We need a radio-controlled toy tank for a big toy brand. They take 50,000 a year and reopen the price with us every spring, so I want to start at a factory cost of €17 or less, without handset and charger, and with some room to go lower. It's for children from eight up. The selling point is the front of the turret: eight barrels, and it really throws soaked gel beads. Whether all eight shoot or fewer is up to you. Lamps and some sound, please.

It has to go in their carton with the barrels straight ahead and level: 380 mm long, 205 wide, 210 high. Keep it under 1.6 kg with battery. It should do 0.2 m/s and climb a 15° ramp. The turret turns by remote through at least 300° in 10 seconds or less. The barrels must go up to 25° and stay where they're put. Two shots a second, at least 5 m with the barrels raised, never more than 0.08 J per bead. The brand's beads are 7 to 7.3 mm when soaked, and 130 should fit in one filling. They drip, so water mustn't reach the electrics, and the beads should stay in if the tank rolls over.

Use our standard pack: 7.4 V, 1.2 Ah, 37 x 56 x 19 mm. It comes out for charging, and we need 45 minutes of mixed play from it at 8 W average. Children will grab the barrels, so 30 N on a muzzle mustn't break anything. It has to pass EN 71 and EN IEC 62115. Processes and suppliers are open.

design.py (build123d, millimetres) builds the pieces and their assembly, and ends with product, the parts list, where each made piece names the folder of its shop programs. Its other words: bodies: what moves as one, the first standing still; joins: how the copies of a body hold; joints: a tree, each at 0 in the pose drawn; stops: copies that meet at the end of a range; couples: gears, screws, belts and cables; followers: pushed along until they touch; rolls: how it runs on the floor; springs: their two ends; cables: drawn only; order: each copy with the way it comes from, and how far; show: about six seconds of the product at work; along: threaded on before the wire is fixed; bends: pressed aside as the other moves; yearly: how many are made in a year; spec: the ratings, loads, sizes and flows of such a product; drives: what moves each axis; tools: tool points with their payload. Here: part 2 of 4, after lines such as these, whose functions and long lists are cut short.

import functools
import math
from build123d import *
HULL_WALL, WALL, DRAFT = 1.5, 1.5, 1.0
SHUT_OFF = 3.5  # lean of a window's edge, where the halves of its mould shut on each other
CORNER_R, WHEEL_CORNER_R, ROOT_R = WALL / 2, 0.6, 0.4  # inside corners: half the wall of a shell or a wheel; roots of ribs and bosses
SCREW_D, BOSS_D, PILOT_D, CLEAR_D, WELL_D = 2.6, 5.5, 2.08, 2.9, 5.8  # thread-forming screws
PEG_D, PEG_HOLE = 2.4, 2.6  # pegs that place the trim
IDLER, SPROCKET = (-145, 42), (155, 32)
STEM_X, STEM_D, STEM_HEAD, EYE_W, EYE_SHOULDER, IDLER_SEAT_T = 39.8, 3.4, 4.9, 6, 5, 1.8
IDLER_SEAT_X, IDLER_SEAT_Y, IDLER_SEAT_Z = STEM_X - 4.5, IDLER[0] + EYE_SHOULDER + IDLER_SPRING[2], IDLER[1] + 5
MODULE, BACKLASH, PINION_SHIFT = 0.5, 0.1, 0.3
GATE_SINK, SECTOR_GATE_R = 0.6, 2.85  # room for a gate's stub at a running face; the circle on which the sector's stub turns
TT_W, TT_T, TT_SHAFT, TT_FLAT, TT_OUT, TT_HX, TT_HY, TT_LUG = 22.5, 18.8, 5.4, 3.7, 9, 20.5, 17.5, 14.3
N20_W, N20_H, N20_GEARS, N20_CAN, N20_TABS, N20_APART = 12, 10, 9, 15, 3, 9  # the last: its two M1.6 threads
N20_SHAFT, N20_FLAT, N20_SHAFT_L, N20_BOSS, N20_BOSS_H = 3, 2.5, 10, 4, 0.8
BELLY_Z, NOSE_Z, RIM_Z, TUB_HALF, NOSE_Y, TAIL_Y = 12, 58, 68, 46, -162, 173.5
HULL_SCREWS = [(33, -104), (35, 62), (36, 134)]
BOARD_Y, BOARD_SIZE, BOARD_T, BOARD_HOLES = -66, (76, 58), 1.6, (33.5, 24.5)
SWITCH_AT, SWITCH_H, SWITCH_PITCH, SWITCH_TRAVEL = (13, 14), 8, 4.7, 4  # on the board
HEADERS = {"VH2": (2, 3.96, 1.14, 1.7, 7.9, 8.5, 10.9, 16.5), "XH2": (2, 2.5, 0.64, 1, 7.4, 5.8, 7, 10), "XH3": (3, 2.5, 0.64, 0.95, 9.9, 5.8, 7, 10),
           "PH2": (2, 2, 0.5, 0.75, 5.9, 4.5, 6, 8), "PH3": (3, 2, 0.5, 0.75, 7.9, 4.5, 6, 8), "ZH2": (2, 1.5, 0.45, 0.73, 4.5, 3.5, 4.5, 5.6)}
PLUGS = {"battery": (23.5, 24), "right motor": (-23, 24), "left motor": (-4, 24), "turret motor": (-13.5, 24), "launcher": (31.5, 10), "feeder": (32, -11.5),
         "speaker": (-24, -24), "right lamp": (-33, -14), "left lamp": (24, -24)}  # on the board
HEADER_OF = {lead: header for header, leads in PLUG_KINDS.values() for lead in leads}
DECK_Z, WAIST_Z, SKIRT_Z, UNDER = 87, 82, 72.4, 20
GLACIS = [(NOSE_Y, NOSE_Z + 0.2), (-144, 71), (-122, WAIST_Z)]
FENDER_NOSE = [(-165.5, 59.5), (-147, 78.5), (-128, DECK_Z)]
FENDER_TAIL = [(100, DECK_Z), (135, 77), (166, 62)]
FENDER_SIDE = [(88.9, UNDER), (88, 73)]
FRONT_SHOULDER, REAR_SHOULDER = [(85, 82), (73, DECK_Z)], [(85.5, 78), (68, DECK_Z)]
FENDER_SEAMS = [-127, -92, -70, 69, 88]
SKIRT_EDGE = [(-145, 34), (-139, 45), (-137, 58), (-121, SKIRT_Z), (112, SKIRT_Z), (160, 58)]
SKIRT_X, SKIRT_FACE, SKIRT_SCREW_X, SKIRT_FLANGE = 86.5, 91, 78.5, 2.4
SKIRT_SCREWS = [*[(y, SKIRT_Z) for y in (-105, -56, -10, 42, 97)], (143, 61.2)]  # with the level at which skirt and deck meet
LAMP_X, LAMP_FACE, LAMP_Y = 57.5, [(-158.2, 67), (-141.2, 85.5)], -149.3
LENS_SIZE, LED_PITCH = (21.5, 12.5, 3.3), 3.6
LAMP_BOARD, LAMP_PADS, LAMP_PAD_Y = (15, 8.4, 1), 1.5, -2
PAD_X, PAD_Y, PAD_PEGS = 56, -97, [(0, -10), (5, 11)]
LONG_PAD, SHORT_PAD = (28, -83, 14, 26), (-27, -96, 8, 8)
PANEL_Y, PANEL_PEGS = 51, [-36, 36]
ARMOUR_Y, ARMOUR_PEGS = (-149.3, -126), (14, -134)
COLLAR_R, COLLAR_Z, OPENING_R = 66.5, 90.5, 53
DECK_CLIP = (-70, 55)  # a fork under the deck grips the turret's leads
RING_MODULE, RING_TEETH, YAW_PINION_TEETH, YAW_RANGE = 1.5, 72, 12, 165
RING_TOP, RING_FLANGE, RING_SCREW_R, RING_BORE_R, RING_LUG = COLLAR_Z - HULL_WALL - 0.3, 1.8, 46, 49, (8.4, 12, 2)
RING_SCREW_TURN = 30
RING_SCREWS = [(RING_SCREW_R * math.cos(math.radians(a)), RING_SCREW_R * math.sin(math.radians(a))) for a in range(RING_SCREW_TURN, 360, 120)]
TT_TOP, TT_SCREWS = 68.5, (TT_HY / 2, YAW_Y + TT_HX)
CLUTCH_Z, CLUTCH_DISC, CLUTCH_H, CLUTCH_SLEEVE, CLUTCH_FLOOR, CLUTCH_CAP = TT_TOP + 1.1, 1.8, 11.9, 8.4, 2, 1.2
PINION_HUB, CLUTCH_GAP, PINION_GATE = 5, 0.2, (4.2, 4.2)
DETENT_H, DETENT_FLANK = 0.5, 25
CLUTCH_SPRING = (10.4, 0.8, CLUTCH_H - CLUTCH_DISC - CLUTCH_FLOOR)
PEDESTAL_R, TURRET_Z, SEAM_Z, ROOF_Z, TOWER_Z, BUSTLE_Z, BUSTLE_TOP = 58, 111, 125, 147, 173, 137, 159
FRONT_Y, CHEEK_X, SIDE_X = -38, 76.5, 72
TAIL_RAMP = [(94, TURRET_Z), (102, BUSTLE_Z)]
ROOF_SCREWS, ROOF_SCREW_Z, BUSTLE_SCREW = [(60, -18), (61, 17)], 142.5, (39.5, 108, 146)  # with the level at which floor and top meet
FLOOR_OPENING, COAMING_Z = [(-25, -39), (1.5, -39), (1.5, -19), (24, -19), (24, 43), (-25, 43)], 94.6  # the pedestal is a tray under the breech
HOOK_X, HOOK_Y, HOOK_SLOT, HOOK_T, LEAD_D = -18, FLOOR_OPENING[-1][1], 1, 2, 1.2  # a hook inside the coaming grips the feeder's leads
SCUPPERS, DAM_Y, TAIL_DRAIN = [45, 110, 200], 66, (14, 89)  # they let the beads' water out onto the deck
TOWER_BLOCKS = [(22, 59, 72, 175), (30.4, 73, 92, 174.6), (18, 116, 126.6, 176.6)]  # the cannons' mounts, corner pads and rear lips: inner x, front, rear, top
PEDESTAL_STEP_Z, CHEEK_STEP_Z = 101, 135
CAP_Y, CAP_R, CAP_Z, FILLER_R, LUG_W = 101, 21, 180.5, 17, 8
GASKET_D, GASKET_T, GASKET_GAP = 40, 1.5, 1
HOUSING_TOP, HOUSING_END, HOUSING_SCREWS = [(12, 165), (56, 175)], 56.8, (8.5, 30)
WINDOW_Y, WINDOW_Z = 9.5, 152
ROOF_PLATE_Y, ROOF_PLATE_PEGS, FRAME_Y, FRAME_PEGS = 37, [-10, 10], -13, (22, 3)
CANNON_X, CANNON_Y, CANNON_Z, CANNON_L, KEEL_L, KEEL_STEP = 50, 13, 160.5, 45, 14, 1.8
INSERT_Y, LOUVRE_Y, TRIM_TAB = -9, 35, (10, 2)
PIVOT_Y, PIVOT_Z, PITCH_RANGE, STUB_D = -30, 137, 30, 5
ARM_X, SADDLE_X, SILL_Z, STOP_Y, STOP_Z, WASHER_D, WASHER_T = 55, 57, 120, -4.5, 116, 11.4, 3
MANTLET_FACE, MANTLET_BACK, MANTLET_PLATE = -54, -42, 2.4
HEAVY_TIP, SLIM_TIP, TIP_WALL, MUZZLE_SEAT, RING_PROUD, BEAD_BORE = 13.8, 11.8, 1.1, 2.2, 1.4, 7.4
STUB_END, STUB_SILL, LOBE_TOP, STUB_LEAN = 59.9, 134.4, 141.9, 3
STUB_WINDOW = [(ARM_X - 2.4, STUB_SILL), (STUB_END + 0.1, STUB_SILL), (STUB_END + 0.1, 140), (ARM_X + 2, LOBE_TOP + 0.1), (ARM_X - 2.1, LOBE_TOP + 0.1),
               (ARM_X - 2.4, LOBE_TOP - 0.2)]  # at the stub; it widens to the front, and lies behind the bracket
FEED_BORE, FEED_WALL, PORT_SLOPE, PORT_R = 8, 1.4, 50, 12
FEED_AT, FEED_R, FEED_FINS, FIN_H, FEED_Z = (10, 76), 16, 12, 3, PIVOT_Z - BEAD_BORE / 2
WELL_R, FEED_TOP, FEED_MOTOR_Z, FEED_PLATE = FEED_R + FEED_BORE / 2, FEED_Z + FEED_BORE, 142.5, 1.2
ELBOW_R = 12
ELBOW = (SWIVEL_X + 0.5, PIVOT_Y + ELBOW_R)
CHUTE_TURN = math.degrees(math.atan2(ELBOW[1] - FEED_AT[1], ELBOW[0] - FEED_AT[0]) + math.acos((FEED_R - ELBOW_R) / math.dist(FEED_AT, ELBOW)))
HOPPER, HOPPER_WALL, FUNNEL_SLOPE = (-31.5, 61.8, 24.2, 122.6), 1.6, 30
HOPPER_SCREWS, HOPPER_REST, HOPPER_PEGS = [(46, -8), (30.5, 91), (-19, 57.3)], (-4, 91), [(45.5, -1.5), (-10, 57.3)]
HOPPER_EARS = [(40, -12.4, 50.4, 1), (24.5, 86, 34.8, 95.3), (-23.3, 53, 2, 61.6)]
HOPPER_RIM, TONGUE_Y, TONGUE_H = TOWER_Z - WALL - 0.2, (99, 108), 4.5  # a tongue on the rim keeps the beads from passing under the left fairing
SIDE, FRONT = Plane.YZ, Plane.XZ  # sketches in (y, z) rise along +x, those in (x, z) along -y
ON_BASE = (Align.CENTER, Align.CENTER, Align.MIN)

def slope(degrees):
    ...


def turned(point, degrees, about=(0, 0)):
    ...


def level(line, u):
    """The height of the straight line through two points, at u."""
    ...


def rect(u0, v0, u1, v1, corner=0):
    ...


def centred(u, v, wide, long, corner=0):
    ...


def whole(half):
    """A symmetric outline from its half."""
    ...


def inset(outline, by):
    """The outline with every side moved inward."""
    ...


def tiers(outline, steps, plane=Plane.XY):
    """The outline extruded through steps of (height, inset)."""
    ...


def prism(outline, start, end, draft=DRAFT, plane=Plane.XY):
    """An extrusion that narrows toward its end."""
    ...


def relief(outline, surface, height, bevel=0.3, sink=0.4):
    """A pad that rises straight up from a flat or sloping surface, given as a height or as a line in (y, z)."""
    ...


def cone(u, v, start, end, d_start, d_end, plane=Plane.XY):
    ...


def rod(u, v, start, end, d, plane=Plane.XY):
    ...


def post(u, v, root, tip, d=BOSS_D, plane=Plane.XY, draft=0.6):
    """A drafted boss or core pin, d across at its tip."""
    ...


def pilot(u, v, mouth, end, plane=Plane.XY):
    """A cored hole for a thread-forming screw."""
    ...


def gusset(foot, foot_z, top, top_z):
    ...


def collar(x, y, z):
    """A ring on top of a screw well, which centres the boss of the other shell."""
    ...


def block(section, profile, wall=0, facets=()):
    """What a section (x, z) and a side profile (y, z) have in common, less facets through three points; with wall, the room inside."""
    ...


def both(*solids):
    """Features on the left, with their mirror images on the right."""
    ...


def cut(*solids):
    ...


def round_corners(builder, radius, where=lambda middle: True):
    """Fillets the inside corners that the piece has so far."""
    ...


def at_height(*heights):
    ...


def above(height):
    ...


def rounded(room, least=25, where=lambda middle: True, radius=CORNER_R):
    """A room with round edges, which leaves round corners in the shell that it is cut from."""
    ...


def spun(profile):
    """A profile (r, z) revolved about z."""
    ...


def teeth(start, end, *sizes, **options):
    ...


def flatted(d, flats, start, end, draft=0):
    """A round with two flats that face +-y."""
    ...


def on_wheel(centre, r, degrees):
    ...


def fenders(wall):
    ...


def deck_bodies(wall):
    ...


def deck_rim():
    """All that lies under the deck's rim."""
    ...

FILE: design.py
def lamp_place(side):
    (y0, z0), (y1, z1) = LAMP_FACE
    return Pos(side * LAMP_X, LAMP_Y, level(LAMP_FACE, LAMP_Y)) * Rot(math.degrees(math.atan2(z1 - z0, y1 - y0)), 0, 0)


def panel_place(side):
    (x0, z0), (x1, z1) = REAR_SHOULDER
    return Pos(side * (x0 + x1) / 2, PANEL_Y, (z0 + z1) / 2) * Rot(0, side * math.degrees(math.atan2(z1 - z0, x0 - x1)), 0)


PAD_PLAN = [(-10, -19), (10, -19), (12.5, -16.5), (12.5, 17), (10.5, 19), (-2, 19), (-2, 3), (-12.5, 3), (-12.5, -16.5)]
PLINTH = 1


def make_deck():
    lower, upper, nose = GLACIS[:2], GLACIS[1:], FENDER_NOSE[:2]
    hood, engine = [LAMP_FACE[1], (-127, DECK_Z + 1)], DECK_Z + 1.5
    shackle = lambda wide, long: [turned(p, -14, (26, -153)) for p in centred(26, -153, wide, long)]
    bosses = [(x, y, RIM_Z, roof - 1) for (x, y), roof in zip(HULL_SCREWS, (WAIST_Z, DECK_Z, engine))] + [(*TT_SCREWS, TT_TOP, engine - 1)]
    bosses += [(SKIRT_SCREW_X, y, z, 83 if y < 0 else 80.4) for y, z in SKIRT_SCREWS]
    at_boss = lambda middle: any(math.dist((abs(middle.X), middle.Y), (x, y)) < BOSS_D / 2 + ROOT_R and middle.Z < (DECK_Z if z == SKIRT_Z else top) for x, y, z, top in bosses[:-1])
    with BuildPart() as deck:
        add(deck_bodies(0))
        # panel seams across the shoulders
        skin = Part() + fenders(0.6)
        cut(*both(*[s for y in FENDER_SEAMS for s in (prism(rect(73.5 if y < 0 else 86, y - 0.5, 95, y + 0.5), 73.5, 95, 0) - skin).solids()]))
        # glacis: centre wedge, chevron, tow shackles, side plates
        add([relief(whole([(20, -160.5), (14, -149.5)]), lower, 1, 0.9), relief(whole([(13, -160), (12, -154), (6, -154), (4, -157.5)]), lower, 2.4, 0.5),
             *both(relief(shackle(10, 12), lower, 2.4, 0.5), relief([(23, -143.5), (39, -143.5), (39, -137), (28, -137)], upper, 0.9, 0.8), post(34, -131, 76, 78.6, 3.4, draft=10),
                   post(36, -149, 66, 68.8, 2.6, draft=10))])
        # driver's hatch: hinges, rails, knobs, coaming
        add([*both(relief(centred(9.5, -122.5, 8, 7), WAIST_Z, 2.2, 0.7, 3), relief(centred(19, -120, 7, 4), WAIST_Z, 2.2, 0.8), relief(centred(33, -107, 4.2, 19), WAIST_Z, 4.5, 0.5),
                   relief(centred(18, -87, 3.6, 18), WAIST_Z, 5, 0.5), relief(centred(15, -100, 6, 4), 86, 2, 0.4, 4.4), post(29, -121, 84, 88.5, 7, draft=6)),
             relief(centred(0, -79.5, 36, 3.6), WAIST_Z, 5, 0.5), relief(centred(0, -122, 10, 4), WAIST_Z, 1.8, 0.5, 2)])
        # fenders: step plates, plinths of the red pads, strips, bolts; engine deck: rim and hatches
        add([*both(relief(rect(46, -165, 70, -158), nose, 2.8, 0.5), relief(rect(56, -56, 63, -40), DECK_Z, 0.8, 0.7), post(69, -32, DECK_Z - 1, DECK_Z + 1.6, 6, draft=20),
                   relief(centred(69.5, -13, 5, 14), DECK_Z, 1.8, 1.6), relief(rect(42, 52, 54, 66), DECK_Z, 1, 0.6), relief(rect(47, 78, 51, 154), engine, 1, 0.6),
                   relief(rect(22, 136, 38, 144), engine, 2.2, 0.8), relief(rect(66, 139, 77, 147), 81, 0.8, 0.5), relief(rect(58, 104, 66, 118), FENDER_TAIL[:2], 2.6, 1.2)),
             relief(rect(-47, 151, 47, 155), engine, 1, 0.6), *[relief(centred(0, y, 56, 2.4), engine, 1.2, 0.6) for y in range(92, 130, 6)],
             *[relief([(side * PAD_X + x, PAD_Y + y) for x, y in inset(PAD_PLAN, -1)], DECK_Z, PLINTH, 0.3) for side in (1, -1)]])
        add(both(prism([(87, SKIRT_Z), (FENDER_SIDE[0][0] - 0.15, SKIRT_Z), (FENDER_SIDE[0][0] - 0.2, SKIRT_Z + 1.8), (87, SKIRT_Z + 3.4)], -66, 62, 0, FRONT)))  # beads over the skirts
        cut(*[rounded(room, 45, above(room.bounding_box().min.Z)) for room in deck_bodies(HULL_WALL)], *deck_rim(), rod(0, 0, 80, 99, 2 * OPENING_R))
        # vents, intakes and engraved lines
        cut(*both(*[relief(centred(LAMP_X + k * 4.6, -134, 2.2, 9), hood, -2.6, 0.1, -1) for k in (-1, 0, 1)], relief(shackle(3.6, 6.5), [(y, z + 2.4) for y, z in lower], -2.2, 0.2, -1),
                  prism(centred(40, 108, 8, 8), engine + 1, engine - 3), prism(rect(66, 122, 77, 133.5), 90, 70), post(55, -66, 93, 91.3, 4), post(29, -121, 90, 85.5, 3.4),
                  post(69, -32, 90, DECK_Z + 0.5, 3), prism(rect(43.5, -122.5, 72, -121.7), DECK_Z + 1, DECK_Z - 0.5), prism(rect(43.5, -74, 72, -73.2), DECK_Z + 1, DECK_Z - 0.5),
                  relief(centred(LAMP_X, -140, 23, 0.6), hood, -0.3, 0.05, -1), prism(rect(4, -111, 4.8, -101), 91, 89.5), *[prism(centred(33, y, 5, 1.2), 88, 85.3) for y in (-111, -107, -103)]))
        # bosses and the turret's stop
        stop = [turned((-r, 0), a) for r, a in ((57.6, -10), (62, -10), (62, 10), (57.6, 10), (57.6, 0))]
        add([*both(*[post(x, y, top, z) if z != SKIRT_Z else post(x, y, DECK_Z, z).intersect(skin).solids()[0] for x, y, z, top in bosses]), prism(stop, COLLAR_Z - 1, RING_TOP - RING_FLANGE, 0)])
        round_corners(deck, ROOT_R, at_boss)
        add([prism(centred(0, TT_SCREWS[1], TT_HY, 1.6), engine - 1, TT_TOP + 1.5, 0.6),
             *both(gusset(centred(TT_SCREWS[0], TT_SCREWS[1] + 6, 1.6, 12), engine - 1, centred(TT_SCREWS[0], TT_SCREWS[1] + 1.7, 1.2, 3), TT_TOP + 1.5))])
        add(prism(centred(0, DECK_CLIP[0], 7, 1.9), WAIST_Z - 1, DECK_CLIP[1], 0.55))
        add(both(prism(centred(STEM_X, IDLER_SEAT_Y + IDLER_SEAT_T + 4.4, 1.9, 8), WAIST_Z - 1, IDLER[1] + STEM_HEAD / 2 + 0.2, 0.55)))  # they keep the idler yoke's stems down in their forks
        cut(*both(*[pilot(x, y, z, top - 1.2) for x, y, z, top in bosses]), prism(centred(0, DECK_CLIP[0], 2.4, 4), DECK_CLIP[1], DECK_CLIP[1] + 5))
        # lamp windows and holes for the trim's pegs
        cut(*both(prism([(LAMP_Y - 2.3, 99), (LAMP_Y - 2.3, level(LAMP_FACE, LAMP_Y - 2.3)), (LAMP_Y + 0.6, level(LAMP_FACE, LAMP_Y - 2.3) - 2.6), (LAMP_Y + 2.4, 72), (LAMP_Y + 2.9, 99)], LAMP_X - 9.2, LAMP_X + 9.2, 0, SIDE),
                  rod(*ARMOUR_PEGS, 70, 85, PEG_HOLE), *[rod(panel_place(1).position.X - 0.35, PANEL_Y + y, 76, 90, PEG_HOLE + 0.6) for y in PANEL_PEGS]),
            *[rod(side * PAD_X + x, PAD_Y + y, 84, 90, PEG_HOLE) for side in (1, -1) for x, y in PAD_PEGS],
            *[rod(LONG_PAD[0], LONG_PAD[1] + y, 79, 83, PEG_HOLE) for y in (-6, 6)], rod(*SHORT_PAD[:2], 79, 83, PEG_HOLE))
    return deck.part


SKIRT_PANELS = [[(-145, 34), (-132, 33), (-122, 35.5), (-80, 35.5), (-78, 32), (-68, 32), (-66, 71.4), (-121, 71.4), (-136.5, 57.5), (-138.5, 45)],
                [(-65.5, 28), (95, 28), (92.5, 62), (88, SKIRT_Z), (-64.5, SKIRT_Z)],
                [(96.5, 31), (152, 31), (161, 41), (168, 43), (171, 53), (161, 55), (159.5, 58), (112, 70), (90.5, 70), (94, 62)]]


def make_left_skirt():
    back, face = SKIRT_X + HULL_WALL, SKIRT_FACE
    recesses = [[(-134, 42), (-98, 42), (-95, 40), (-71, 40), (-69.5, 64), (-114, 64), (-133, 53)], [(-58, 34), (31, 34), (39, 38), (42, 63), (-58, 63)], [(101, 38), (142, 38), (147, 54), (99, 54)]]
    vents = [rect(y0, z - 0.9, y1, z + 0.9) for k, z in enumerate((42, 46.3, 50.6, 54.9)) for y0, y1 in ((-91, -72.5), (70 - 2 * k, 89))]
    vents += [rect(-110, 56, -103, 57.6), rect(-118, 49.2, -113, 51)]
    lines = [rect(-112, 38, -98, 39), rect(47, 36, 90, 37), rect(55, 31.6, 90, 32.6), rect(-58, 31.2, 28, 32), rect(100, 57, 146, 57.8), rect(107, 60, 117, 61), [(149, 35), (151, 35), (155, 43), (153, 43)]]
    with BuildPart() as skirt:
        add(prism([(-141, 41.33), (158, 41.33), *SKIRT_EDGE[:0:-1]], SKIRT_X, back, 0, SIDE))
        add([tiers(panel, [(SKIRT_X, 0), (back, 0.05), (face, 1.5)], SIDE) for panel in SKIRT_PANELS])
        cut(*[prism(inset(panel, 2.4), SKIRT_X, face - 2.3, 10, SIDE) for panel in (SKIRT_PANELS[0], SKIRT_PANELS[1], [(96.5, 31), (152, 31), (160, 42), (159, 57), (112, 69), (94, 69)])])
        cut(*[prism(recess, face + 0.05, face - 0.8, 30, SIDE) for recess in recesses], *[prism(line, face + 0.1, face - 0.6, 5, SIDE) for line in lines],
            *[prism(vent, face + 0.1, SKIRT_X, 3, SIDE) for vent in vents])
        add([tiers(pad, [(face - 1.8, 0), (face + 0.8, 0.6)], SIDE) for pad in (rect(-134.5, 46.5, -130.5, 53), rect(50, 60, 88, 66), rect(128, 58.4, 138, 61.4), rect(153, 44, 158.5, 50))])
        # a flange along the top, widest at its screws, and a tab at the tail
        *along, (tail_y, tail_z) = SKIRT_SCREWS
        tip, waist = SKIRT_SCREW_X - 3.5, SKIRT_X - 3.5
        lobes = [corner for y, _ in along for corner in ((waist, y - 14), (tip, y - 4), (tip, y + 4), (waist, y + 14))]
        tab = [(back, tail_y - 7), (tip, tail_y - 4), (tip, tail_y + 4), (back, tail_y + 6)]
        for outline, z in (([(back, lobes[0][1] - 0.5), *lobes, (back, lobes[-1][1] + 0.5)], SKIRT_Z), (tab, tail_z)):
            add(prism(outline, z - 3, z, 0).intersect(prism([(back, z), (tip, z), (tip, z - SKIRT_FLANGE + 0.1), (back, z - SKIRT_FLANGE - 0.05)], -170, 170, 0, FRONT)).solids())
        cut(*[rod(SKIRT_SCREW_X, y, z - 3, z, CLEAR_D) for y, z in SKIRT_SCREWS])
    return skirt.part


left_skirt = functools.cache(make_left_skirt)


def make_right_skirt():
    with BuildPart() as skirt:
        add(left_skirt())
        mirror(about=Plane.YZ, mode=Mode.REPLACE)
    return skirt.part


def under_glacis(lift):
    return prism([(y, z + lift) for y, z in GLACIS] + [(GLACIS[-1][0], 40), (NOSE_Y, 40)], -60, 60, 0, SIDE)


def make_armour_plate():
    thick = 3.8
    with BuildPart() as plate:
        add(prism(whole([(17, ARMOUR_Y[0]), (19, -143), (27, -132), (18, ARMOUR_Y[1])]), 66, 90, 2))
        add(under_glacis(thick), mode=Mode.INTERSECT)
        add(both(post(21, -132.5, 78, level(GLACIS[1:], -132.5) + thick + 0.9, 3.2, draft=8), post(12.5, -146.6, 70, level(GLACIS[:2], -146.6) + thick + 1, 2.8, draft=8)))
        cut(under_glacis(0), *both(relief(rect(5, -150, 6.4, -143), [(y, z + thick) for y, z in GLACIS[:2]], -1, 0.1, -1)),
            relief(centred(0, -134.5, 0.6, 16), [(y, z + thick) for y, z in GLACIS[1:]], -0.3, 0.05, -1))
        add(both(rod(*ARMOUR_PEGS, level(GLACIS[1:], ARMOUR_PEGS[1]) - 3, level(GLACIS[1:], ARMOUR_PEGS[1]) + 1.5, PEG_D)))
    return plate.part


def trim_pad(outline, height, bevel, pegs, peg_l=2.6):
    """A hollow, bevelled cover with pegs under it."""
    with BuildPart() as pad:
        add(tiers(outline, [(0, 0), (height - bevel, 0.15), (height, 0.15 + bevel)]))
        cut(prism(inset(outline, 1.4 + bevel / 3), 0, height - 1.5, 8))
        add([post(x, y, height - 1, -peg_l, PEG_D - 0.1) for x, y in pegs])
    return pad.part


def make_deck_pad():
    with BuildPart() as pad:
        add(trim_pad(PAD_PLAN, 4, 1.7, PAD_PEGS))
        cut(prism(rect(-14, 2, 14, 2.8), 5, 3.6, 0), prism(rect(-0.3, -20, 0.3, 2.4), 5, 3.75, 0))
    return pad.part


def make_long_marker():
    with BuildPart() as pad:
        add(trim_pad(centred(0, 0, *LONG_PAD[2:], 1.6), 5, 1.5, [(0, -6), (0, 6)]))
        cut(prism(centred(0, 3.5, 7, 3), 5, 4.5, 10))
    return pad.part


def make_short_marker():
    with BuildPart() as pad:
        add(tiers(centred(0, 0, *SHORT_PAD[2:]), [(0, 0), (3.3, 0.15), (4.3, 1.1)]))
        add(post(0, 0, 0, -2.6, PEG_D - 0.1))
    return pad.part


def make_deck_panel():
    top = 1.1
    with BuildPart() as panel:
        add(prism(centred(0, 0, 18.6, 97), 0, top, 20))
        add([relief(centred(x, y, 4.2, 6), top, 0.7) for x in (-5, 0, 5) for y in (-43.5, -36.5, -29.5)])  # tread grids
        add([relief(centred(x, y, 3, 10), top, 1) for x in (-6.3, -2.1, 2.1, 6.3) for y in (27, 39.5)])
        add([relief(centred(0, y, 17, 5.5, 1.2), top, 1.6, 0.4) for y in (-18, 13)] + [relief(centred(x, y, 4.6, 4.8, 1), top, 2.7, 0.8) for x in (-5.8, 5.8) for y in (-18, 13)])
        add([cone(0, -2.5, top - 0.4, top + 1.2, 17, 15), cone(0, -2.5, top, top + 3.4, 8.5, 6.2)])  # fuel cap
        cut(post(0, -2.5, top + 4, top + 2.4, 3), post(0, -2.5, 0, 1.8, 4.5))
        add([post(0, y, 0, -1.6, PEG_D - 0.2) for y in PANEL_PEGS])
    return panel.part


def make_lamp_lens():
    wide, long, high = LENS_SIZE
    with BuildPart() as lens:
        add(tiers(centred(0, 0, wide, long, 1.2), [(0, 0), (high - 0.9, 0.1), (high, 0.9)]))
        cut(prism(centred(0, 0, LAMP_BOARD[0] + 2.8, LAMP_BOARD[1] + 0.8), 0, high - 1.25, 3), *[prism(centred(LED_PITCH * (k - 1.5), 0, 2.8, 7), high, high - 0.25, 30) for k in range(4)])
        add(both(prism(centred(8.45, -0.6, 1.3, 3), high - 1, -1.8, 0.5)))  # tabs
    return lens.part


def make_lamp_board():
    with BuildPart() as board:
        Box(*LAMP_BOARD, align=ON_BASE)
        with Locations((-LAMP_PADS, LAMP_PAD_Y), (LAMP_PADS, LAMP_PAD_Y)):
            Hole(0.4)
    return board.part


def make_main_board():
    with BuildPart() as board:
        Box(*BOARD_SIZE, BOARD_T, align=ON_BASE)
        with GridLocations(2 * BOARD_HOLES[0], 2 * BOARD_HOLES[1], 2, 2):
            Hole(CLEAR_D / 2)
        with Locations(SWITCH_AT), GridLocations(SWITCH_PITCH, 0, 3, 1):
            Hole(0.8)
        for lead, at in PLUGS.items():
            pins, pitch, _, hole = HEADERS[HEADER_OF[lead]][:4]
            with Locations(at), GridLocations(pitch, 0, pins, 1):
                Hole(hole / 2)
    return board.part


# ======== turret drive
def make_turret_ring():
    under = -RING_FLANGE
    with BuildPart() as ring:
        add(teeth(under - 7.6, under, RING_MODULE, RING_TEETH, -PINION_SHIFT, 180 / RING_TEETH, backlash=0.3))
        cut(post(0, 0, under - 8, under, 2 * RING_BORE_R))
        add(spun([(RING_BORE_R, under), (57, under), (57, 0), (50.7, 0), (50.7, 1.1), (50.3, 1.5), (RING_BORE_R + 0.2, 1.5), (RING_BORE_R, 0)]))
        with BuildSketch(Plane.XY.offset(under)), PolarLocations(RING_SCREW_R, len(RING_SCREWS), RING_SCREW_TURN):  # lugs for the screws
            RectangleRounded(*RING_LUG)
        extrude(amount=RING_FLANGE)
        add(prism([turned((r, 0), a) for r, a in ((56, -5), (60.3, -5), (60.3, 5), (56, 5))], under, 0, 0))  # stop lug
        cut(*[rod(x, y, under, 0, CLEAR_D) for x, y in RING_SCREWS])
    return ring.part


def detents(grow):
    ridge = whole([(0.3 + (DETENT_H - z) / slope(DETENT_FLANK), z) for z in (-0.3, DETENT_H + grow)])
    return [prism(ridge, 4.9 - 9 * grow, 6.9 + 9 * grow, 0, SIDE).rotate(Axis.Z, 90 * k) for k in range(4)]


def make_clutch_hub():
    socket = TT_TOP + TT_OUT - CLUTCH_Z
    with BuildPart() as hub:
        add([post(0, 0, CLUTCH_DISC - CLUTCH_GAP, 0, 15), post(0, 0, 1, CLUTCH_H, CLUTCH_SLEEVE - 0.2)])
        add([d.moved(Pos(0, 0, CLUTCH_DISC)) for d in detents(0)])
        cut(flatted(TT_SHAFT + 0.08, TT_FLAT + 0.08, 0, socket), rod(0, 0, 0, CLUTCH_H, 2.4))
    return hub.part


def make_turret_pinion():
    with BuildPart() as pinion:
        add([post(0, 0, PINION_HUB, 0, 14.6), teeth(PINION_HUB, 12.2, RING_MODULE, YAW_PINION_TEETH, PINION_SHIFT, backlash=0.3)])
        cut(post(0, 0, 13, CLUTCH_FLOOR, 11.4), rod(0, 0, 0, 5, CLUTCH_SLEEVE + 0.25), *detents(0.1), rod(*PINION_GATE, 0, GATE_SINK, 1.8))
    return pinion.part


def make_clutch_cap():
    return spun([(1.2, 0), (5.4, 0), (5.3, CLUTCH_CAP), (1.2, CLUTCH_CAP)])


def coil(outer, wire, length):
    with BuildPart() as spring:
        Cylinder(outer / 2, length, align=ON_BASE)
        Cylinder(outer / 2 - wire, length, align=ON_BASE, mode=Mode.SUBTRACT)
    return spring.part


def make_clutch_spring():
    return coil(*CLUTCH_SPRING)


# ======== turret
TAIL_PROFILE = [(50, TURRET_Z), *TAIL_RAMP, (128, BUSTLE_Z), (127.3, 168), (124, TOWER_Z), (57, TOWER_Z), (56, ROOF_Z - 1), (50, ROOF_Z - 1)]

def turret_bodies(wall):
    lean = lambda z: abs(z - SEAM_Z) * slope(DRAFT)
    side = lambda x, *heights: [(x - lean(z), z) for z in heights]
    front = lambda top: [(FRONT_Y + lean(z), z) for z in (top, SEAM_Z, TURRET_Z)]
    corner = lambda way: [((way * 69, FRONT_Y, SEAM_Z), (way * CHEEK_X, -30, SEAM_Z), (way * (CHEEK_X - 1.5 * lean(z)), -30, z)) for z in (100, 150)]
    main = block(whole([*side(SIDE_X, TURRET_Z, SEAM_Z, 135), (70.6, 136.5), (70.5, 141), (66, ROOF_Z)]),
                 [*front(143.5), (62 - lean(TURRET_Z), TURRET_Z), (62, SEAM_Z), (62 - lean(141), 141), (57, ROOF_Z), (-30, ROOF_Z)], wall, corner(1) + corner(-1))
    cheek = block([(50, TURRET_Z), *side(CHEEK_X, TURRET_Z, SEAM_Z, 139), (69, ROOF_Z + 1), (52, ROOF_Z + 1), (50, ROOF_Z - 1)],
                  [*front(143.5), (11 - lean(TURRET_Z), TURRET_Z), (11, SEAM_Z), (11 - lean(139), 139), (3, ROOF_Z + 1), (-31, ROOF_Z + 1)], wall, corner(1))
    shoulder = block([(58, 138), (70.2, 138), (69.8, 146), (66, 153), (62, 153)], [(28, 138), (46, 153), (56, 153), (61, 146), (61.4, 138)], wall)
    tower = block(whole([*side(37.5, TURRET_Z, SEAM_Z, 168), (33, TOWER_Z)]), TAIL_PROFILE, wall)
    bustle = block(whole([(45.4, BUSTLE_Z), (45, BUSTLE_TOP - 1.5), (43.5, BUSTLE_TOP)]), [(102, BUSTLE_Z), (132.4, BUSTLE_Z), (132, BUSTLE_TOP), (102.4, BUSTLE_TOP)], wall)
    mounts = [block([(inner, 164), (36.6, 164), (36.4, top - 1), (35.4, top), (inner + 0.6, top)], [(y0, 164), (y0 + 0.3, top - 1), (y0 + 1.3, top), (y1 - 1.3, top), (y1 - 0.3, top - 1), (y1, 164)], wall)
              for inner, y0, y1, top in TOWER_BLOCKS]
    inner = 21 - 4 * wall  # the fairing's room opens into that of the filler's collar
    fairing = block([(inner, 164), (36.5, 164), (36.3, 172.5), (32.5, 178.2), (26, 180.2), (inner + 0.5, 180.2)], [(94, 164), (94.5, 174), (100, 180.2), (108, 180.2), (112, 174), (112.3, 164)], wall)
    foot = COLLAR_Z + wall
    return [main, *both(cheek, shoulder, *mounts, fairing), tower, bustle, cone(0, CAP_Y, TOWER_Z - 7, CAP_Z - wall, 52 - 2 * wall, 48.6 - 2 * wall),
            cone(0, 0, foot, TURRET_Z + 3 + wall, 2 * (PEDESTAL_R - wall), 2 * (PEDESTAL_R + 0.4 - wall))]


def turret_seam():
    """All that lies under the seam between turret floor and top; at the rear it follows the inside of the floor."""
    ramp = inset(TAIL_PROFILE, WALL)[1:3]
    rise = level([(z, y) for y, z in ramp], SEAM_Z)
    return prism([(-90, 60), (-90, SEAM_Z), (rise, SEAM_Z), ramp[1], (170, ramp[1][1]), (170, 60)], -120, 120, 0, SIDE)


def gun_port():
    return prism(whole([(50, TURRET_Z + WALL), (50.5, SILL_Z), (SADDLE_X - 0.3, SILL_Z), (SADDLE_X, SEAM_Z), (SADDLE_X - 1, 143.3)]), 34, 45, 0, FRONT)


def trim_notches():
    return both(*[prism(centred(74, y, 12, TRIM_TAB[0] + 0.3), SEAM_Z + 1, SEAM_Z - TRIM_TAB[1] - 0.2, 0) for y in (INSERT_Y, LOUVRE_Y)])


def scuppers():
    return [prism(rect(PEDESTAL_R - 2.4, -2, PEDESTAL_R + 1, 2), COLLAR_Z, COAMING_Z - 1, 3).rotate(Axis.Z, a) for a in SCUPPERS]


def turret_rooms():
    """The rooms inside, with round edges but for those on the seam and in the shallow mounts."""
    seam, rooms = turret_seam(), []
    off_seam = lambda middle: middle.Z < SEAM_Z - 0.1 or not seam.is_inside(middle, 0.01)
    for room in turret_bodies(WALL):
        box = room.bounding_box()
        halves = [room.split(Plane.XY.offset(SEAM_Z), keep) for keep in (Keep.TOP, Keep.BOTTOM)] if box.min.Z < SEAM_Z < box.max.Z else [room]
        rooms += [rounded(half, where=off_seam) if box.size.Z > 10 else half for half in halves]
    return rooms


@functools.cache
def turret_shell():
    with BuildPart() as shell:
        add(turret_bodies(0))
        cut(*turret_rooms())
        cut(gun_port())
    return shell.part


def make_turret_floor():
    inner = TURRET_Z + WALL - 0.3
    saddle = [(FRONT_Y + 0.8, inner), (-20, inner), (-23, 142), (PIVOT_Y + STUB_D / 2 + 0.3, 142), (PIVOT_Y + STUB_D / 2 + 0.1, PIVOT_Z), (PIVOT_Y - STUB_D / 2 - 0.1, PIVOT_Z),
              (PIVOT_Y - STUB_D / 2 - 0.3, 142), (-35.85, 142), (-36.1, SEAM_Z - 0.3), (FRONT_Y + 0.8, SEAM_Z - 0.3)]
    tray, (well_x, well_y, well_z), shelf = COLLAR_Z + WALL, BUSTLE_SCREW, FEED_Z - WALL
    posts = [(side * x, y, TURRET_Z, ROOF_SCREW_Z) for side in (1, -1) for x, y in ROOF_SCREWS]
    posts += [(x, y, TURRET_Z if math.hypot(x, y) > PEDESTAL_R else COLLAR_Z, shelf) for x, y in HOPPER_SCREWS]
    with BuildPart() as floor:
        add(turret_shell())
        add(turret_seam(), mode=Mode.INTERSECT)
        round_corners(floor, CORNER_R, at_height(TURRET_Z, BUSTLE_Z))
        # posts for the roof, the feed and the ring, and the screw wells
        add([post(x, y, foot + 0.5, z) for x, y, foot, z in posts] + [post(x, y, COLLAR_Z, 96) for x, y in RING_SCREWS] + both(post(well_x, well_y, BUSTLE_Z + 0.5, well_z, WELL_D + 2.8)))
        round_corners(floor, ROOT_R, lambda middle: at_height(tray, BUSTLE_Z + WALL)(middle) or at_height(TURRET_Z + WALL)(middle) and middle.Y < DAM_Y)
        cut(spun([(PEDESTAL_R - 0.3, COLLAR_Z - 1), (PEDESTAL_R - 0.15, PEDESTAL_STEP_Z - 0.4), (PEDESTAL_R + 0.5, PEDESTAL_STEP_Z + 0.3), (PEDESTAL_R + 0.5, COLLAR_Z - 1)]))  # step round the pedestal
        add(spun([(51, COLLAR_Z + 0.5), (51, RING_TOP), (OPENING_R - 0.7, RING_TOP), (OPENING_R - 0.25, RING_TOP + 0.5), (OPENING_R - 0.25, COLLAR_Z + 0.5)]))  # spigot
        add([post(x, y, COLLAR_Z, RING_TOP) for x, y in RING_SCREWS] + both(collar(*BUSTLE_SCREW)))
        # saddles, and the stops of the barrels' tilt
        section = [(SADDLE_X, inner), (SADDLE_X + 3.4, inner), (SADDLE_X + 3, 142), (SADDLE_X + 1.3, 142), (SADDLE_X + 0.34, 140.4)]
        web = prism(saddle, SADDLE_X, SADDLE_X + 4, 0, SIDE).intersect(prism(section, 10, 45, 0, FRONT)).solids()[0]
        add(both(web, gusset(rect(59, -32.6, 69, -30.4), inner, rect(59, -32.3, 61, -30.7), 134), prism(rect(59, -25, 62.6, -23), inner, 131, 0.6)))
        add(both(gusset(rect(52.8, -37, 55, -30), inner, rect(53, -37, 54.8, -35.5), SILL_Z - 0.3), prism(rect(ARM_X - 2.6, STOP_Y - 1.1, 57.2, STOP_Y + 1.1), COLLAR_Z + 1, STOP_Z, 0.6)))
        # the hopper's rest; coaming and dam against water; the posts are cored from below
        add(post(*HOPPER_REST, inner, shelf, 3))
        add([prism(inset(FLOOR_OPENING, -1.2), tray - 0.5, COAMING_Z), prism(centred(0, DAM_Y, 73, 1.2), inner, inner + 3)])
        round_corners(floor, ROOT_R, lambda middle: at_height(tray)(middle) and abs(middle.X) < 30 or abs(middle.Y - DAM_Y) < 1)
        round_corners(floor, ROOT_R, lambda middle: abs(middle.Y - STOP_Y) < 1.5 and 50 < abs(middle.X) < PEDESTAL_R - 0.5 and middle.Z < TURRET_Z)  # the stops
        round_corners(floor, ROOT_R, lambda middle: -4 < middle.Y - PIVOT_Y < 8 and 2 < abs(middle.X) - SADDLE_X < 13 and middle.Z > TURRET_Z + 1)  # the saddles' gussets
        cut(*[s for x, y, foot, z in posts for s in (pilot(x, y, z, z - 9), post(x, y, foot, z - 10.5, 3))], prism(FLOOR_OPENING, COAMING_Z, COLLAR_Z - 1, 0.6), *both(rod(*TAIL_DRAIN, TURRET_Z, inner + 1, 3)), *scuppers())
        cut(*[pilot(x, y, RING_TOP, 97) for x, y in RING_SCREWS], *trim_notches(),
            *both(rod(PIVOT_Y, PIVOT_Z, SADDLE_X - 1, SADDLE_X + 4, STUB_D + 0.2, SIDE), post(well_x, well_y, BUSTLE_Z, well_z - WALL, WELL_D), rod(well_x, well_y, well_z - 3, well_z, CLEAR_D)))
        # the leads' hook opens away from the turret's axis, so that their loop draws them in
        heel, tip, face = LEAD_D + HOOK_T, -3 * LEAD_D, -HOOK_SLOT - HOOK_T
        hook = [(heel, 0.5), (LEAD_D, 0.5), (LEAD_D, -HOOK_SLOT), (tip + LEAD_D, -HOOK_SLOT), (tip, -HOOK_SLOT - LEAD_D / 2), (tip, face), (heel, face)]
        add(prism(hook, COLLAR_Z, COAMING_Z, 0.6).moved(Pos(HOOK_X, HOOK_Y)))
    return floor.part


def make_turret_top():
    roof, tower = ROOF_Z - WALL, TOWER_Z - WALL
    bosses, seat = [(*BUSTLE_SCREW, 158.2)], ROOF_SCREW_Z + WALL
    chamfer_face = Plane((72.6, 0, 143.5), x_dir=(0, 1, 0), z_dir=(9, 0, 7.25))
    with BuildPart() as top:
        add(turret_shell())
        add(both(*[post(x, y, roof + 1.2, ROOF_SCREW_Z - 1.2, BOSS_D + 2.8) for x, y in ROOF_SCREWS]))  # wells under the roof's rings; their cups take the floor's posts
        round_corners(top, ROOT_R, lambda middle: at_height(BUSTLE_TOP)(middle) or any(math.dist((abs(middle.X), middle.Y), at) < BOSS_D for at in ROOF_SCREWS))
        # ribs of the bustle and tower, rear lugs, rings and bosses of the roof, aerial stubs
        add(both(*[prism(rect(44.2, y, 46.5, y + 2.6), BUSTLE_Z, 157, 1) for y in range(105, 131, 5)], *[prism(rect(36, y, 38.6, y + 3), 158, 168, 2) for y in (104, 113, 122)],
                 prism(rect(64, 61, 71, 64.5), SEAM_Z - 1, 140, 2), prism(rect(65, 63, 69.5, 68), SEAM_Z - 1, 133, 2),
                 cone(CANNON_X, 6.5, ROOF_Z - 0.5, ROOF_Z + 1.6, 15, 13.5), cone(CANNON_X, 6.5, ROOF_Z, ROOF_Z + 4.2, 10.6, 9.4), cone(*ROOF_SCREWS[1], ROOF_Z - 0.5, ROOF_Z + 2.4, 10.5, 9),
                 cone(*ROOF_SCREWS[0], ROOF_Z, ROOF_Z + 2, 8.4, 7.4), cone(24.5, 78, TOWER_Z - 0.5, TOWER_Z + 10, 10, 6), relief(rect(14, 60, 23, 70), TOWER_Z, 1.2, 0.6),
                 cone(30, 66, 174.5, 175.9, 6.4, 5), cone(33.3, 87, 174.2, 175.3, 4, 3), relief(rect(32, -28, 49, -14), ROOF_Z, 0.8, 0.7)))
        add([relief([turned(p, a, (0, CAP_Y)) for p in centred(25, CAP_Y, 3, 6)], TOWER_Z, 5.4, 0.7) for a in range(210, 360, 30)] + [relief(rect(-11, 60, 11, 73), TOWER_Z, 2.4, 1.2)])
        cut(turret_seam())
        cut(*both(post(CANNON_X, 6.5, ROOF_Z + 5, ROOF_Z + 1, 6), cone(24.5, 78, tower - 0.1, TOWER_Z + 8.2, 6.2, 2.8),
                  *[prism(centred(y, 0, 1, 10), 1, -0.5, 0, chamfer_face) for y in (-22, -15, -8, -1)]))
        cut(*both(prism(rect(CHEEK_X - 0.5, -32, 80, 12), CHEEK_STEP_Z, 141, 0), post(30, 66, 177, 175.3, 2.4)))  # the seam along the cheek is a step
        cut(*both(*[prism(line, ROOF_Z + 0.01, ROOF_Z - 0.3, 20) for line in (rect(31, -6.3, 49.5, -5.7), rect(36, -5.7, 36.6, 26), rect(55, 33.7, 59, 34.3))]))  # panel lines
        # filler opening with the bayonet's notches and stops, bosses, ribs over the saddles, holes for trim
        add(both(*[post(x, y, high, z) for x, y, z, high in bosses], prism(centred(SADDLE_X + 1.9, PIVOT_Y, 2, STUB_D), roof + 1.5, PIVOT_Z + STUB_D / 2 + 0.15),
                 prism([(58.7, -29.4), (59.5, -30.8), (65.4, -25.8), (64.4, -24.4)], roof + 1.5, 142.6)))
        cut(*both(*[s for x, y in ROOF_SCREWS for s in (post(x, y, ROOF_Z + 3, seat, 5.3), rod(x, y, ROOF_SCREW_Z, seat, CLEAR_D), post(x, y, ROOF_SCREW_Z - 1.3, ROOF_SCREW_Z, BOSS_D + 0.2, draft=14))]))
        add([prism([turned((FILLER_R + r, CAP_Y + way * v), a, (0, CAP_Y)) for r, v in rect(0.3, LUG_W / 2, 6.4, LUG_W / 2 + 1.4)], CAP_Z - 1, CAP_Z - 3.4, 0)
             for a, way in ((0, -1), (90, 1), (180, -1), (270, 1))])
        cut(rod(0, CAP_Y, TOWER_Z, CAP_Z + 1, 2 * FILLER_R), prism(centred(0, CAP_Y, LUG_W, 2 * FILLER_R + 5), CAP_Z + 1, TOWER_Z + 3, 0),
            *both(*[pilot(x, y, z, high - 1) for x, y, z, high in bosses], rod(*HOUSING_SCREWS, roof - 1, ROOF_Z + 1, CLEAR_D), rod(FRAME_PEGS[0], FRAME_Y + FRAME_PEGS[1], roof - 1, ROOF_Z + 1, PEG_HOLE),
                  prism(rect(CANNON_X - 1.2, CANNON_Y + CANNON_L - KEEL_L - 4.2, CANNON_X + 1.2, 56.4), ROOF_Z + 1, roof - 0.5, 0)))
    return top.part


def housing_bodies(wall):
    (y0, z0), (y1, z1) = HOUSING_TOP
    end = y1 + 4 * wall
    return [block(whole([(33.5, 140), (33, 152), (26, 178)]), [(6, 140), (6.5, 152), (y0, z0), (end + 3, level(HOUSING_TOP, end + 3)), (end + 3, 140)], wall),
            block(whole([(31.5, 140), (30.5, 151.5)]), [(2, 140), (3.5, 151.5), (14, 151.5), (14, 140)], wall)]


def housing_rim():
    """All that lies under the housing, and behind its open end at the tower."""
    end = lambda z: (HOUSING_END + (z - TOWER_Z) * slope(SHUT_OFF), z)
    return prism([(-30, 120), (-30, ROOF_Z), end(ROOF_Z), end(200), (90, 200), (90, 120)], -70, 70, 0, SIDE)


def roof_plate_place():
    (y0, z0), (y1, z1) = HOUSING_TOP
    return Pos(0, ROOF_PLATE_Y, level(HOUSING_TOP, ROOF_PLATE_Y)) * Rot(math.degrees(math.atan2(z1 - z0, y1 - y0)), 0, 0)


def sight_recess(wall):
    return prism(inset(rect(-11.5, 0, 11.5, 13), -wall), 168, WINDOW_Z - wall, 2)


def make_roof_housing():
    x, y = HOUSING_SCREWS
    with BuildPart() as housing:
        add(housing_bodies(0))
        cut(*[rounded(room, where=above(ROOF_Z - 2)).cut(sight_recess(WALL)) for room in housing_bodies(WALL)], sight_recess(0))
        lines = [rect(27.5, v - 0.3, 40, v + 0.3) for v in (21, 40)] + [rect(17.6, 8.6, 30, 9), rect(17, 6.8, 17.6, 10.8)]
        cut(*both(*[line for outline in lines for line in prism(outline, 149, 180, 0).cut(*housing_bodies(0.3)).solids()]))  # panel lines
        add(both(post(x, y, level(HOUSING_TOP, y) - 1, ROOF_Z)))
        cut(housing_rim(), *both(pilot(x, y, ROOF_Z, level(HOUSING_TOP, y) - 2.2)), rod(0, WINDOW_Y, 148, 153, PEG_HOLE),
            *[rod(0, (roof_plate_place() * Pos(0, v, -0.8)).position.Y, 160, 180, PEG_HOLE + 0.2) for v in ROOF_PLATE_PEGS])
    return housing.part


def make_roof_plate():
    return trim_pad(whole([(13.5, -20), (17, -16.5), (17, 17), (15, 19)]), 4, 3, [(0, v) for v in ROOF_PLATE_PEGS], 1.8)


def make_roof_frame():
    outside, opening = whole([(0, -17), (27, -10), (29, -6), (29, 14.5)]), whole([(0, -10), (16, -6), (16, 10)])
    with BuildPart() as frame:
        add(tiers(outside, [(0, 0), (1.2, 0.05), (2.6, 1.4)]))
        cut(prism(opening, 2.7, 0, 25))
        add(both(post(*FRAME_PEGS, 0, -2.4, PEG_D - 0.1)))
    return frame.part


def make_sight_window():
    with BuildPart() as window:
        add(block(whole([(10.4, 0), (10, 8.5)]), [(-3.8, 0), (2.6, 0), (2.4, 8.5), (0, 8.5), (-1.6, 6.5)]))
        cut(*both(tiers(rect(2, -2.2, 8.8, 1.3), [(0, 0), (5, 0.95)])), *[prism(centred(x, -3, 0.8, 4), 9, 1.2, 0).cut(prism([(-3.4, 0), (3, 0), (3, 9), (0.8, 9), (-1.2, 6.4)], -12, 12, 0, SIDE)) for x in (-6, -2, 2, 6)])
        add(post(0, 0, 0, -1.8, PEG_D - 0.1))
    return window.part


def side_plate(outline, thick):
    """A plate in (y, z) about the seam, whose back follows the draft of both turret shells, with a tab for the notch in the floor's wall."""
    with BuildPart() as plate:
        add(prism(outline, -0.3, thick, 3, SIDE))
        cut(prism([(0, 0), (-20 * slope(DRAFT), 20), (-3, 20), (-3, -20), (-20 * slope(DRAFT), -20)], -30, 30, 0, FRONT))
        add(prism(centred(0, -TRIM_TAB[1] / 2 - 0.1, *TRIM_TAB), 0.2, -2, 0, SIDE))
    return plate.part


def make_left_insert():
    slant = lambda y0, z0, y1, z1: [(y + 0.2 * z, z) for y, z in rect(y0, z0, y1, z1)]
    with BuildPart() as insert:
        add(side_plate(slant(-15, -7, 15, 7), 1))
        add([prism(slant(*box), 0.5, 2.4, 12, SIDE) for box in ((-14.6, -6.6, -8.6, 6.6), (-7.4, -6.6, 1, -1.2), (-7.4, 0.2, 1, 6.6), (1.4, -6.6, 8.6, 6.6), (9.6, -6.6, 14.6, 6.6))])
    return insert.part


def make_right_insert():
    with BuildPart() as insert:
        add(make_left_insert())
        mirror(about=Plane.YZ, mode=Mode.REPLACE)
    return insert.part


def make_louvre():
    with BuildPart() as louvre:
        add(side_plate(rect(-15.5, -11.5, 15.5, 7), 3.8))
        add([prism(centred(y, 8.5, 3.6, 4.5), 0, 2.6, 10, SIDE) for y in (-10, -3.3, 3.3, 10)])  # hinge knuckles
        cut(*[prism(centred(0, z, 26, 2), 3.9, 1.1, 4, SIDE) for z in (-8.8, -5.5, -2.2, 1.1, 4.4)])
    return louvre.part


def make_cannon():
    """z runs from the joint with the breech to the muzzle, y is up."""
    drop = CANNON_Z - ROOF_Z
    with BuildPart() as cannon:
        with BuildSketch(Plane.XZ):
            Polygon((9.35, -2.5), (10.2, -2.5), (10.55, -2.1), (10.6, 0), (11.4, 0), (11, 17), (9.6, 22), (8.5, 22.4), (8.2, CANNON_L - 1), (7.4, CANNON_L), (6.5, CANNON_L), (6.5, CANNON_L - MUZZLE_SEAT),
                    (4.6, CANNON_L - MUZZLE_SEAT), (4.6, CANNON_L - 4), (6.5, CANNON_L - 4), (6.8, 21), (8.1, 20.4), (9.1, 16.6), align=None)
        revolve(axis=Axis.Z)
        add([tiers(centred(11.2, 0, 2.4, 2.6), [(0, 0), (16, 0.3), (18.5, 0.9)]).rotate(Axis.Z, a) for a in (-40, -20, 0, 20, 40, 140, 160, 180, 200, 220)])  # ribs
        add([tiers(centred(0, 11.8, 9, 3.4), [(0, 0), (13, 0.3), (15, 1.2)]), tiers(rect(-2.5, 9.7, 2.5, 12.1), [(0, 0), (19, 0.3)])])  # sight rail
        add([prism(rect(-1.1, -drop - 1.5, 1.1, -10.4), 0, KEEL_L + 4, 0.5).cut(prism(rect(-2, -drop - 2, 2, -drop), 0, KEEL_STEP, 0)),
             *both(prism([(3.6, -drop), (5.4, -drop), (5.4, -9), (3.6, -9.8)], 0, KEEL_L, 0.5))])  # keel and feet
    return cannon.part


def make_cannon_breech():
    """z runs from the joint to the rear, y is up."""
    octagon = [turned((13.2, 0), 22.5 + 45 * k) for k in range(8)]
    with BuildPart() as breech:
        add(tiers(octagon, [(0, 0), (20, 0.4), (29, 3.5)]))
        add([tiers(centred(0, 12.4, 9, 3.6), [(0, 0), (21, 0.4), (23, 1.2)]), *both(tiers(centred(11.8, 0, 2.2, 7), [(0, 0), (13, 0.3), (14, 0.8)]))])
        cut(*both(rod(0, 5, 12.4, 13.4, 5.2, SIDE).cut(rod(0, 5, 12.4, 13.4, 4, SIDE))))  # round side bosses
        cut(rounded(tiers(octagon, [(0, 1.5), (19.8, 1.9), (27.4, 4.5)]), 10, above(0)), *both(cone(0, 5, 13, 12.4, 2, 1.6, SIDE)))
    return breech.part


def muzzle_ring(seat, bore):
    with BuildPart() as ring:
        with BuildSketch(Plane.XY.offset(-MUZZLE_SEAT)):
            Circle(seat / 2 - 0.05)
            Circle(bore / 2, mode=Mode.SUBTRACT)
        extrude(amount=MUZZLE_SEAT + RING_PROUD)
        fillet(ring.edges().group_by(Axis.Z)[-1], 0.8)
        chamfer(ring.edges().group_by(Axis.Z)[0].sort_by(SortBy.RADIUS)[-1], 0.3)
    return ring.part


def make_cannon_ring():
    return muzzle_ring(13, 8.6)


def make_heavy_ring():
    return muzzle_ring(HEAVY_TIP - 2 * TIP_WALL, BEAD_BORE)


def make_slim_ring():
    return muzzle_ring(SLIM_TIP - 2 * TIP_WALL, 5.6)


def make_filler_cap():
    skirt = FILLER_R - 0.25
    with BuildPart() as cap:
        with BuildSketch(Plane.XZ):
            Polygon((0, 0.8), (skirt - 1.5, 0.8), (skirt - 1.4, -3.6), (skirt - 0.45, -3.6), (skirt - 0.07, -3.2), (skirt, GASKET_GAP), (CAP_R, GASKET_GAP), (CAP_R - 0.2, 2.6), (CAP_R - 1.4, 3), (CAP_R - 1.7, 4.6),
                    (CAP_R - 2.4, 5.2), (CAP_R - 4.2, 5.2), (CAP_R - 5, 2.5), (0, 2.5), align=None)
        revolve(axis=Axis.Z)
        add([prism(centred(0, 0, 7, 34), 2, 5.4, 12), prism(centred(0, 0, 34, 3), 2, 3.8, 12)])  # grip
        cut(prism(centred(0, 0, 3.6, 28), 0.7, 3.6, 10))
        add(both(prism(whole([(LUG_W / 2 - 0.2, -3.2), (LUG_W / 2 - 0.2, -WALL - 0.6), (1.8, -WALL)]), skirt - 1, skirt + 2.2, 0, SIDE)))  # ramped bayonet lugs
    return cap.part


def make_cap_gasket():
    with BuildPart() as gasket:
        Cylinder(GASKET_D / 2, GASKET_T, align=ON_BASE)
        Hole(FILLER_R - 0.2)
    return gasket.part


def chute(half, start, end, past=0):
    """The chute, so wide to each side: tangent from the wheel's well, then round the elbow onto the axis of tilt."""
    arc = lambda r: [on_wheel(ELBOW, r, a) for a in (-90 - past, -45, CHUTE_TURN)]
    outer, inner = arc(ELBOW_R + half), arc(ELBOW_R - half)
    mouth = [on_wheel(FEED_AT, FEED_R + way * half, CHUTE_TURN) for way in (1, -1)]
    with BuildPart() as run:
        with BuildSketch(Plane.XY.offset(start)):
            with BuildLine():
                ThreePointArc(*outer)
                Polyline(outer[2], *mouth, inner[2])
                ThreePointArc(*inner[::-1])
                Line(inner[0], outer[0])
            make_face()
        extrude(amount=end - start, taper=0.6)
    return run.part.solids()[0]


def funnel(r, z, foot):
    """A cone that rises from a round of radius r at height z, and the round under it."""
    return spun([(0, foot), (r - (z - foot) * slope(0.6), foot), (r, z), (80, z + (80 - r) * slope(FUNNEL_SLOPE)), (80, 190), (0, 190)]).moved(Pos(*FEED_AT))


def hopper_room():
    inside = tiers(rect(*HOPPER), [(FEED_TOP, HOPPER_WALL), (TOWER_Z, HOPPER_WALL - (TOWER_Z - FEED_TOP) * slope(0.55))])
    return inside.intersect(funnel(WELL_R + 0.1, FEED_TOP + 0.8, FEED_TOP - 1)).solids()[0]


def under_funnel():
    """The room under the funnel, down to the hopper's foot; its sides lean out from the highest corner."""
    x0, y0, x1, y1 = HOPPER
    top = FEED_TOP + (math.dist(FEED_AT, (x0, y1)) - WELL_R - FEED_WALL) * slope(FUNNEL_SLOPE)
    return tiers(rect(*HOPPER), [(FEED_Z, (FEED_Z - top) * slope(SHUT_OFF)), (top, 0)]).cut(funnel(WELL_R + FEED_WALL, FEED_TOP, FEED_TOP - 1)).solids()[0]


def past_chute():
    """What lies beyond the chute's leaning mouth."""
    return prism([(ELBOW[0], FEED_Z), (ELBOW[0] + 12 * slope(SHUT_OFF), FEED_Z + 12), (ELBOW[0] - 4, FEED_Z + 12), (ELBOW[0] - 4, FEED_Z)], -PIVOT_Y - 8, -PIVOT_Y + 8, 0, FRONT)


def make_hopper():
    """Funnel, well and chute, open below. A hood over the wheel's rim holds back all but the beads between the fins."""
    half, lid, hub, well_d = FEED_BORE / 2, FEED_TOP + FEED_WALL, FEED_R - FEED_BORE / 2, 2 * (WELL_R + FEED_WALL)
    blade = [turned((FEED_AT[0] + u, FEED_AT[1] + v), CHUTE_TURN, FEED_AT) for u, v in rect(hub - FEED_WALL, -17, hub, -4.2)]
    hood = [FEED_AT, *[on_wheel(FEED_AT, WELL_R + 1, CHUTE_TURN + a) for a in (-60, -37, -13, 10)]]
    hub_room, lean = post(*FEED_AT, FEED_Z, lid, 2 * hub + 0.6), (HOPPER_RIM - FEED_TOP) * slope(0.55)
    with BuildPart() as hopper:
        add(prism(rect(*HOPPER), FEED_TOP, HOPPER_RIM, 0.55))
        add(funnel(WELL_R + FEED_WALL, FEED_TOP, FEED_TOP - 1), mode=Mode.INTERSECT)
        add([post(*FEED_AT, FEED_TOP, FEED_Z, well_d - 0.16), post(*FEED_AT, FEED_Z, lid, well_d).cut(prism(rect(*HOPPER), FEED_Z, lid, 0), under_funnel()), chute(half + FEED_WALL, FEED_Z, lid),
             *[prism(rect(*ear), FEED_Z, FEED_Z + WALL).cut(under_funnel()) for ear in HOPPER_EARS]])
        cut(hopper_room(), post(*FEED_AT, FEED_Z, FEED_TOP, 2 * WELL_R), chute(half + 0.05, FEED_Z, FEED_TOP, 6), past_chute())
        add([prism(blade, FEED_TOP, FEED_Z + FIN_H + 0.6, 0.6).cut(hub_room), prism(hood, FEED_TOP, lid, 0).cut(hub_room)])  # the blade strips the beads off the wheel, over the fins
        add(prism(rect(HOPPER[2] - HOPPER_WALL + lean, TONGUE_Y[0], HOPPER[2] - lean, TONGUE_Y[1]), HOPPER_RIM, HOPPER_RIM + TONGUE_H, 0.55))  # tongue
        cut(*[rod(x, y, FEED_Z, FEED_Z + WALL, CLEAR_D) for x, y in HOPPER_SCREWS], *[rod(x, y, FEED_Z, FEED_Z + WALL, PEG_HOLE) for x, y in HOPPER_PEGS])
    return hopper.part


def make_feed_floor():
    """It shuts well and chute from below and drains the hopper; the motor hangs dry in its standpipe."""
    under, bore = FEED_Z - WALL, math.hypot(N20_W, N20_H) + 0.6
    with BuildPart() as floor:
        add([rod(*FEED_AT, under, FEED_Z, 2 * (WELL_R + FEED_WALL)), chute(FEED_BORE / 2 + FEED_WALL, under, FEED_Z), *[prism(rect(*ear), under, FEED_Z, 0) for ear in HOPPER_EARS]])
        add([post(*FEED_AT, FEED_Z, FEED_MOTOR_Z + FEED_PLATE, bore + 2.4), *[post(x, y, FEED_Z, FEED_Z + WALL, PEG_D - 0.2, draft=5) for x, y in HOPPER_PEGS],
             *[post(x, y, under, under - 1.2, BOSS_D + 2.4) for x, y in HOPPER_SCREWS]])
        cut(post(*FEED_AT, under, FEED_MOTOR_Z, bore), *[s for x, y in HOPPER_SCREWS for s in (post(x, y, under - 1.3, under, BOSS_D + 0.15, draft=10), rod(x, y, under, FEED_Z, CLEAR_D))])
        with Locations((*FEED_AT, FEED_MOTOR_Z + FEED_PLATE)):
            Hole(N20_BOSS / 2 + 0.1)
            with GridLocations(N20_APART, 0, 2, 1):
                Hole(0.9)
        cut(*[rod(*on_wheel(FEED_AT, FEED_R + 2.6, a), under, FEED_Z, 2.2) for a in (20, 60, 80, 100, 120, 160, 180)])
    return floor.part


def make_feed_wheel():
    """z is 0 at the motor's face. The cone and its ribs stir the hopper; each gap between the fins takes one bead."""
    hub, foot, top = FEED_R - FEED_BORE / 2 - 0.1, FEED_Z + 0.3 - FEED_MOTOR_Z, N20_SHAFT_L + 1.5
    grip = N20_SHAFT - 0.04
    with BuildPart() as wheel:
        with BuildSketch(Plane.XZ):
            Polygon((0, 3), (2.8, 3), (2.9, 8.9), (hub - 1.55, 2.2), (hub - 1.4, foot), (hub, foot), (hub - 0.15, 2.8), (2.2, top), (0, top), align=None)
        revolve(axis=Axis.Z)
        round_corners(wheel, WHEEL_CORNER_R)
        with BuildSketch(Plane.XY.offset(foot)), PolarLocations(FEED_R - 0.4, FEED_FINS):
            Rectangle(FEED_BORE + 0.2, 1.2)
        extrude(amount=FIN_H)
        add([prism([(4, 9.2), (10.5, 3.4), (10.4, 5.2), (5, 10.1)], -0.6, 0.6, 0, FRONT).rotate(Axis.Z, a) for a in (0, 120, 240)])
        cut(rod(0, 0, 3, N20_SHAFT_L, grip).cut(prism(rect(-2, N20_FLAT - N20_SHAFT / 2 - 0.02, 2, 2), 3, N20_SHAFT_L, 0)), cone(0, 0, 3, 3.8, grip + 0.7, grip - 1.2))
    return wheel.part


# ======== mantlet and barrels
MANTLET_OUTLINE = whole([(69.5, 114), (69.5, 139), (62, 146), (41, 146), (39, 148.6)])


def mantlet_body(wall):
    body = prism(inset(MANTLET_OUTLINE, wall), -MANTLET_BACK - wall, -MANTLET_FACE - wall, DRAFT, FRONT)
    return body.intersect(prism(inset(whole([(63, MANTLET_FACE - 0.5), (72, -44.5), (72, -30)]), wall), 100, 160, 0)).solids()[0]


def stub_window():
    """The way from the front to the left stub."""
    reach = PIVOT_Y - MANTLET_FACE + 1
    return tiers(STUB_WINDOW, [(-PIVOT_Y, 0), (reach - PIVOT_Y, -reach * slope(STUB_LEAN))], FRONT)
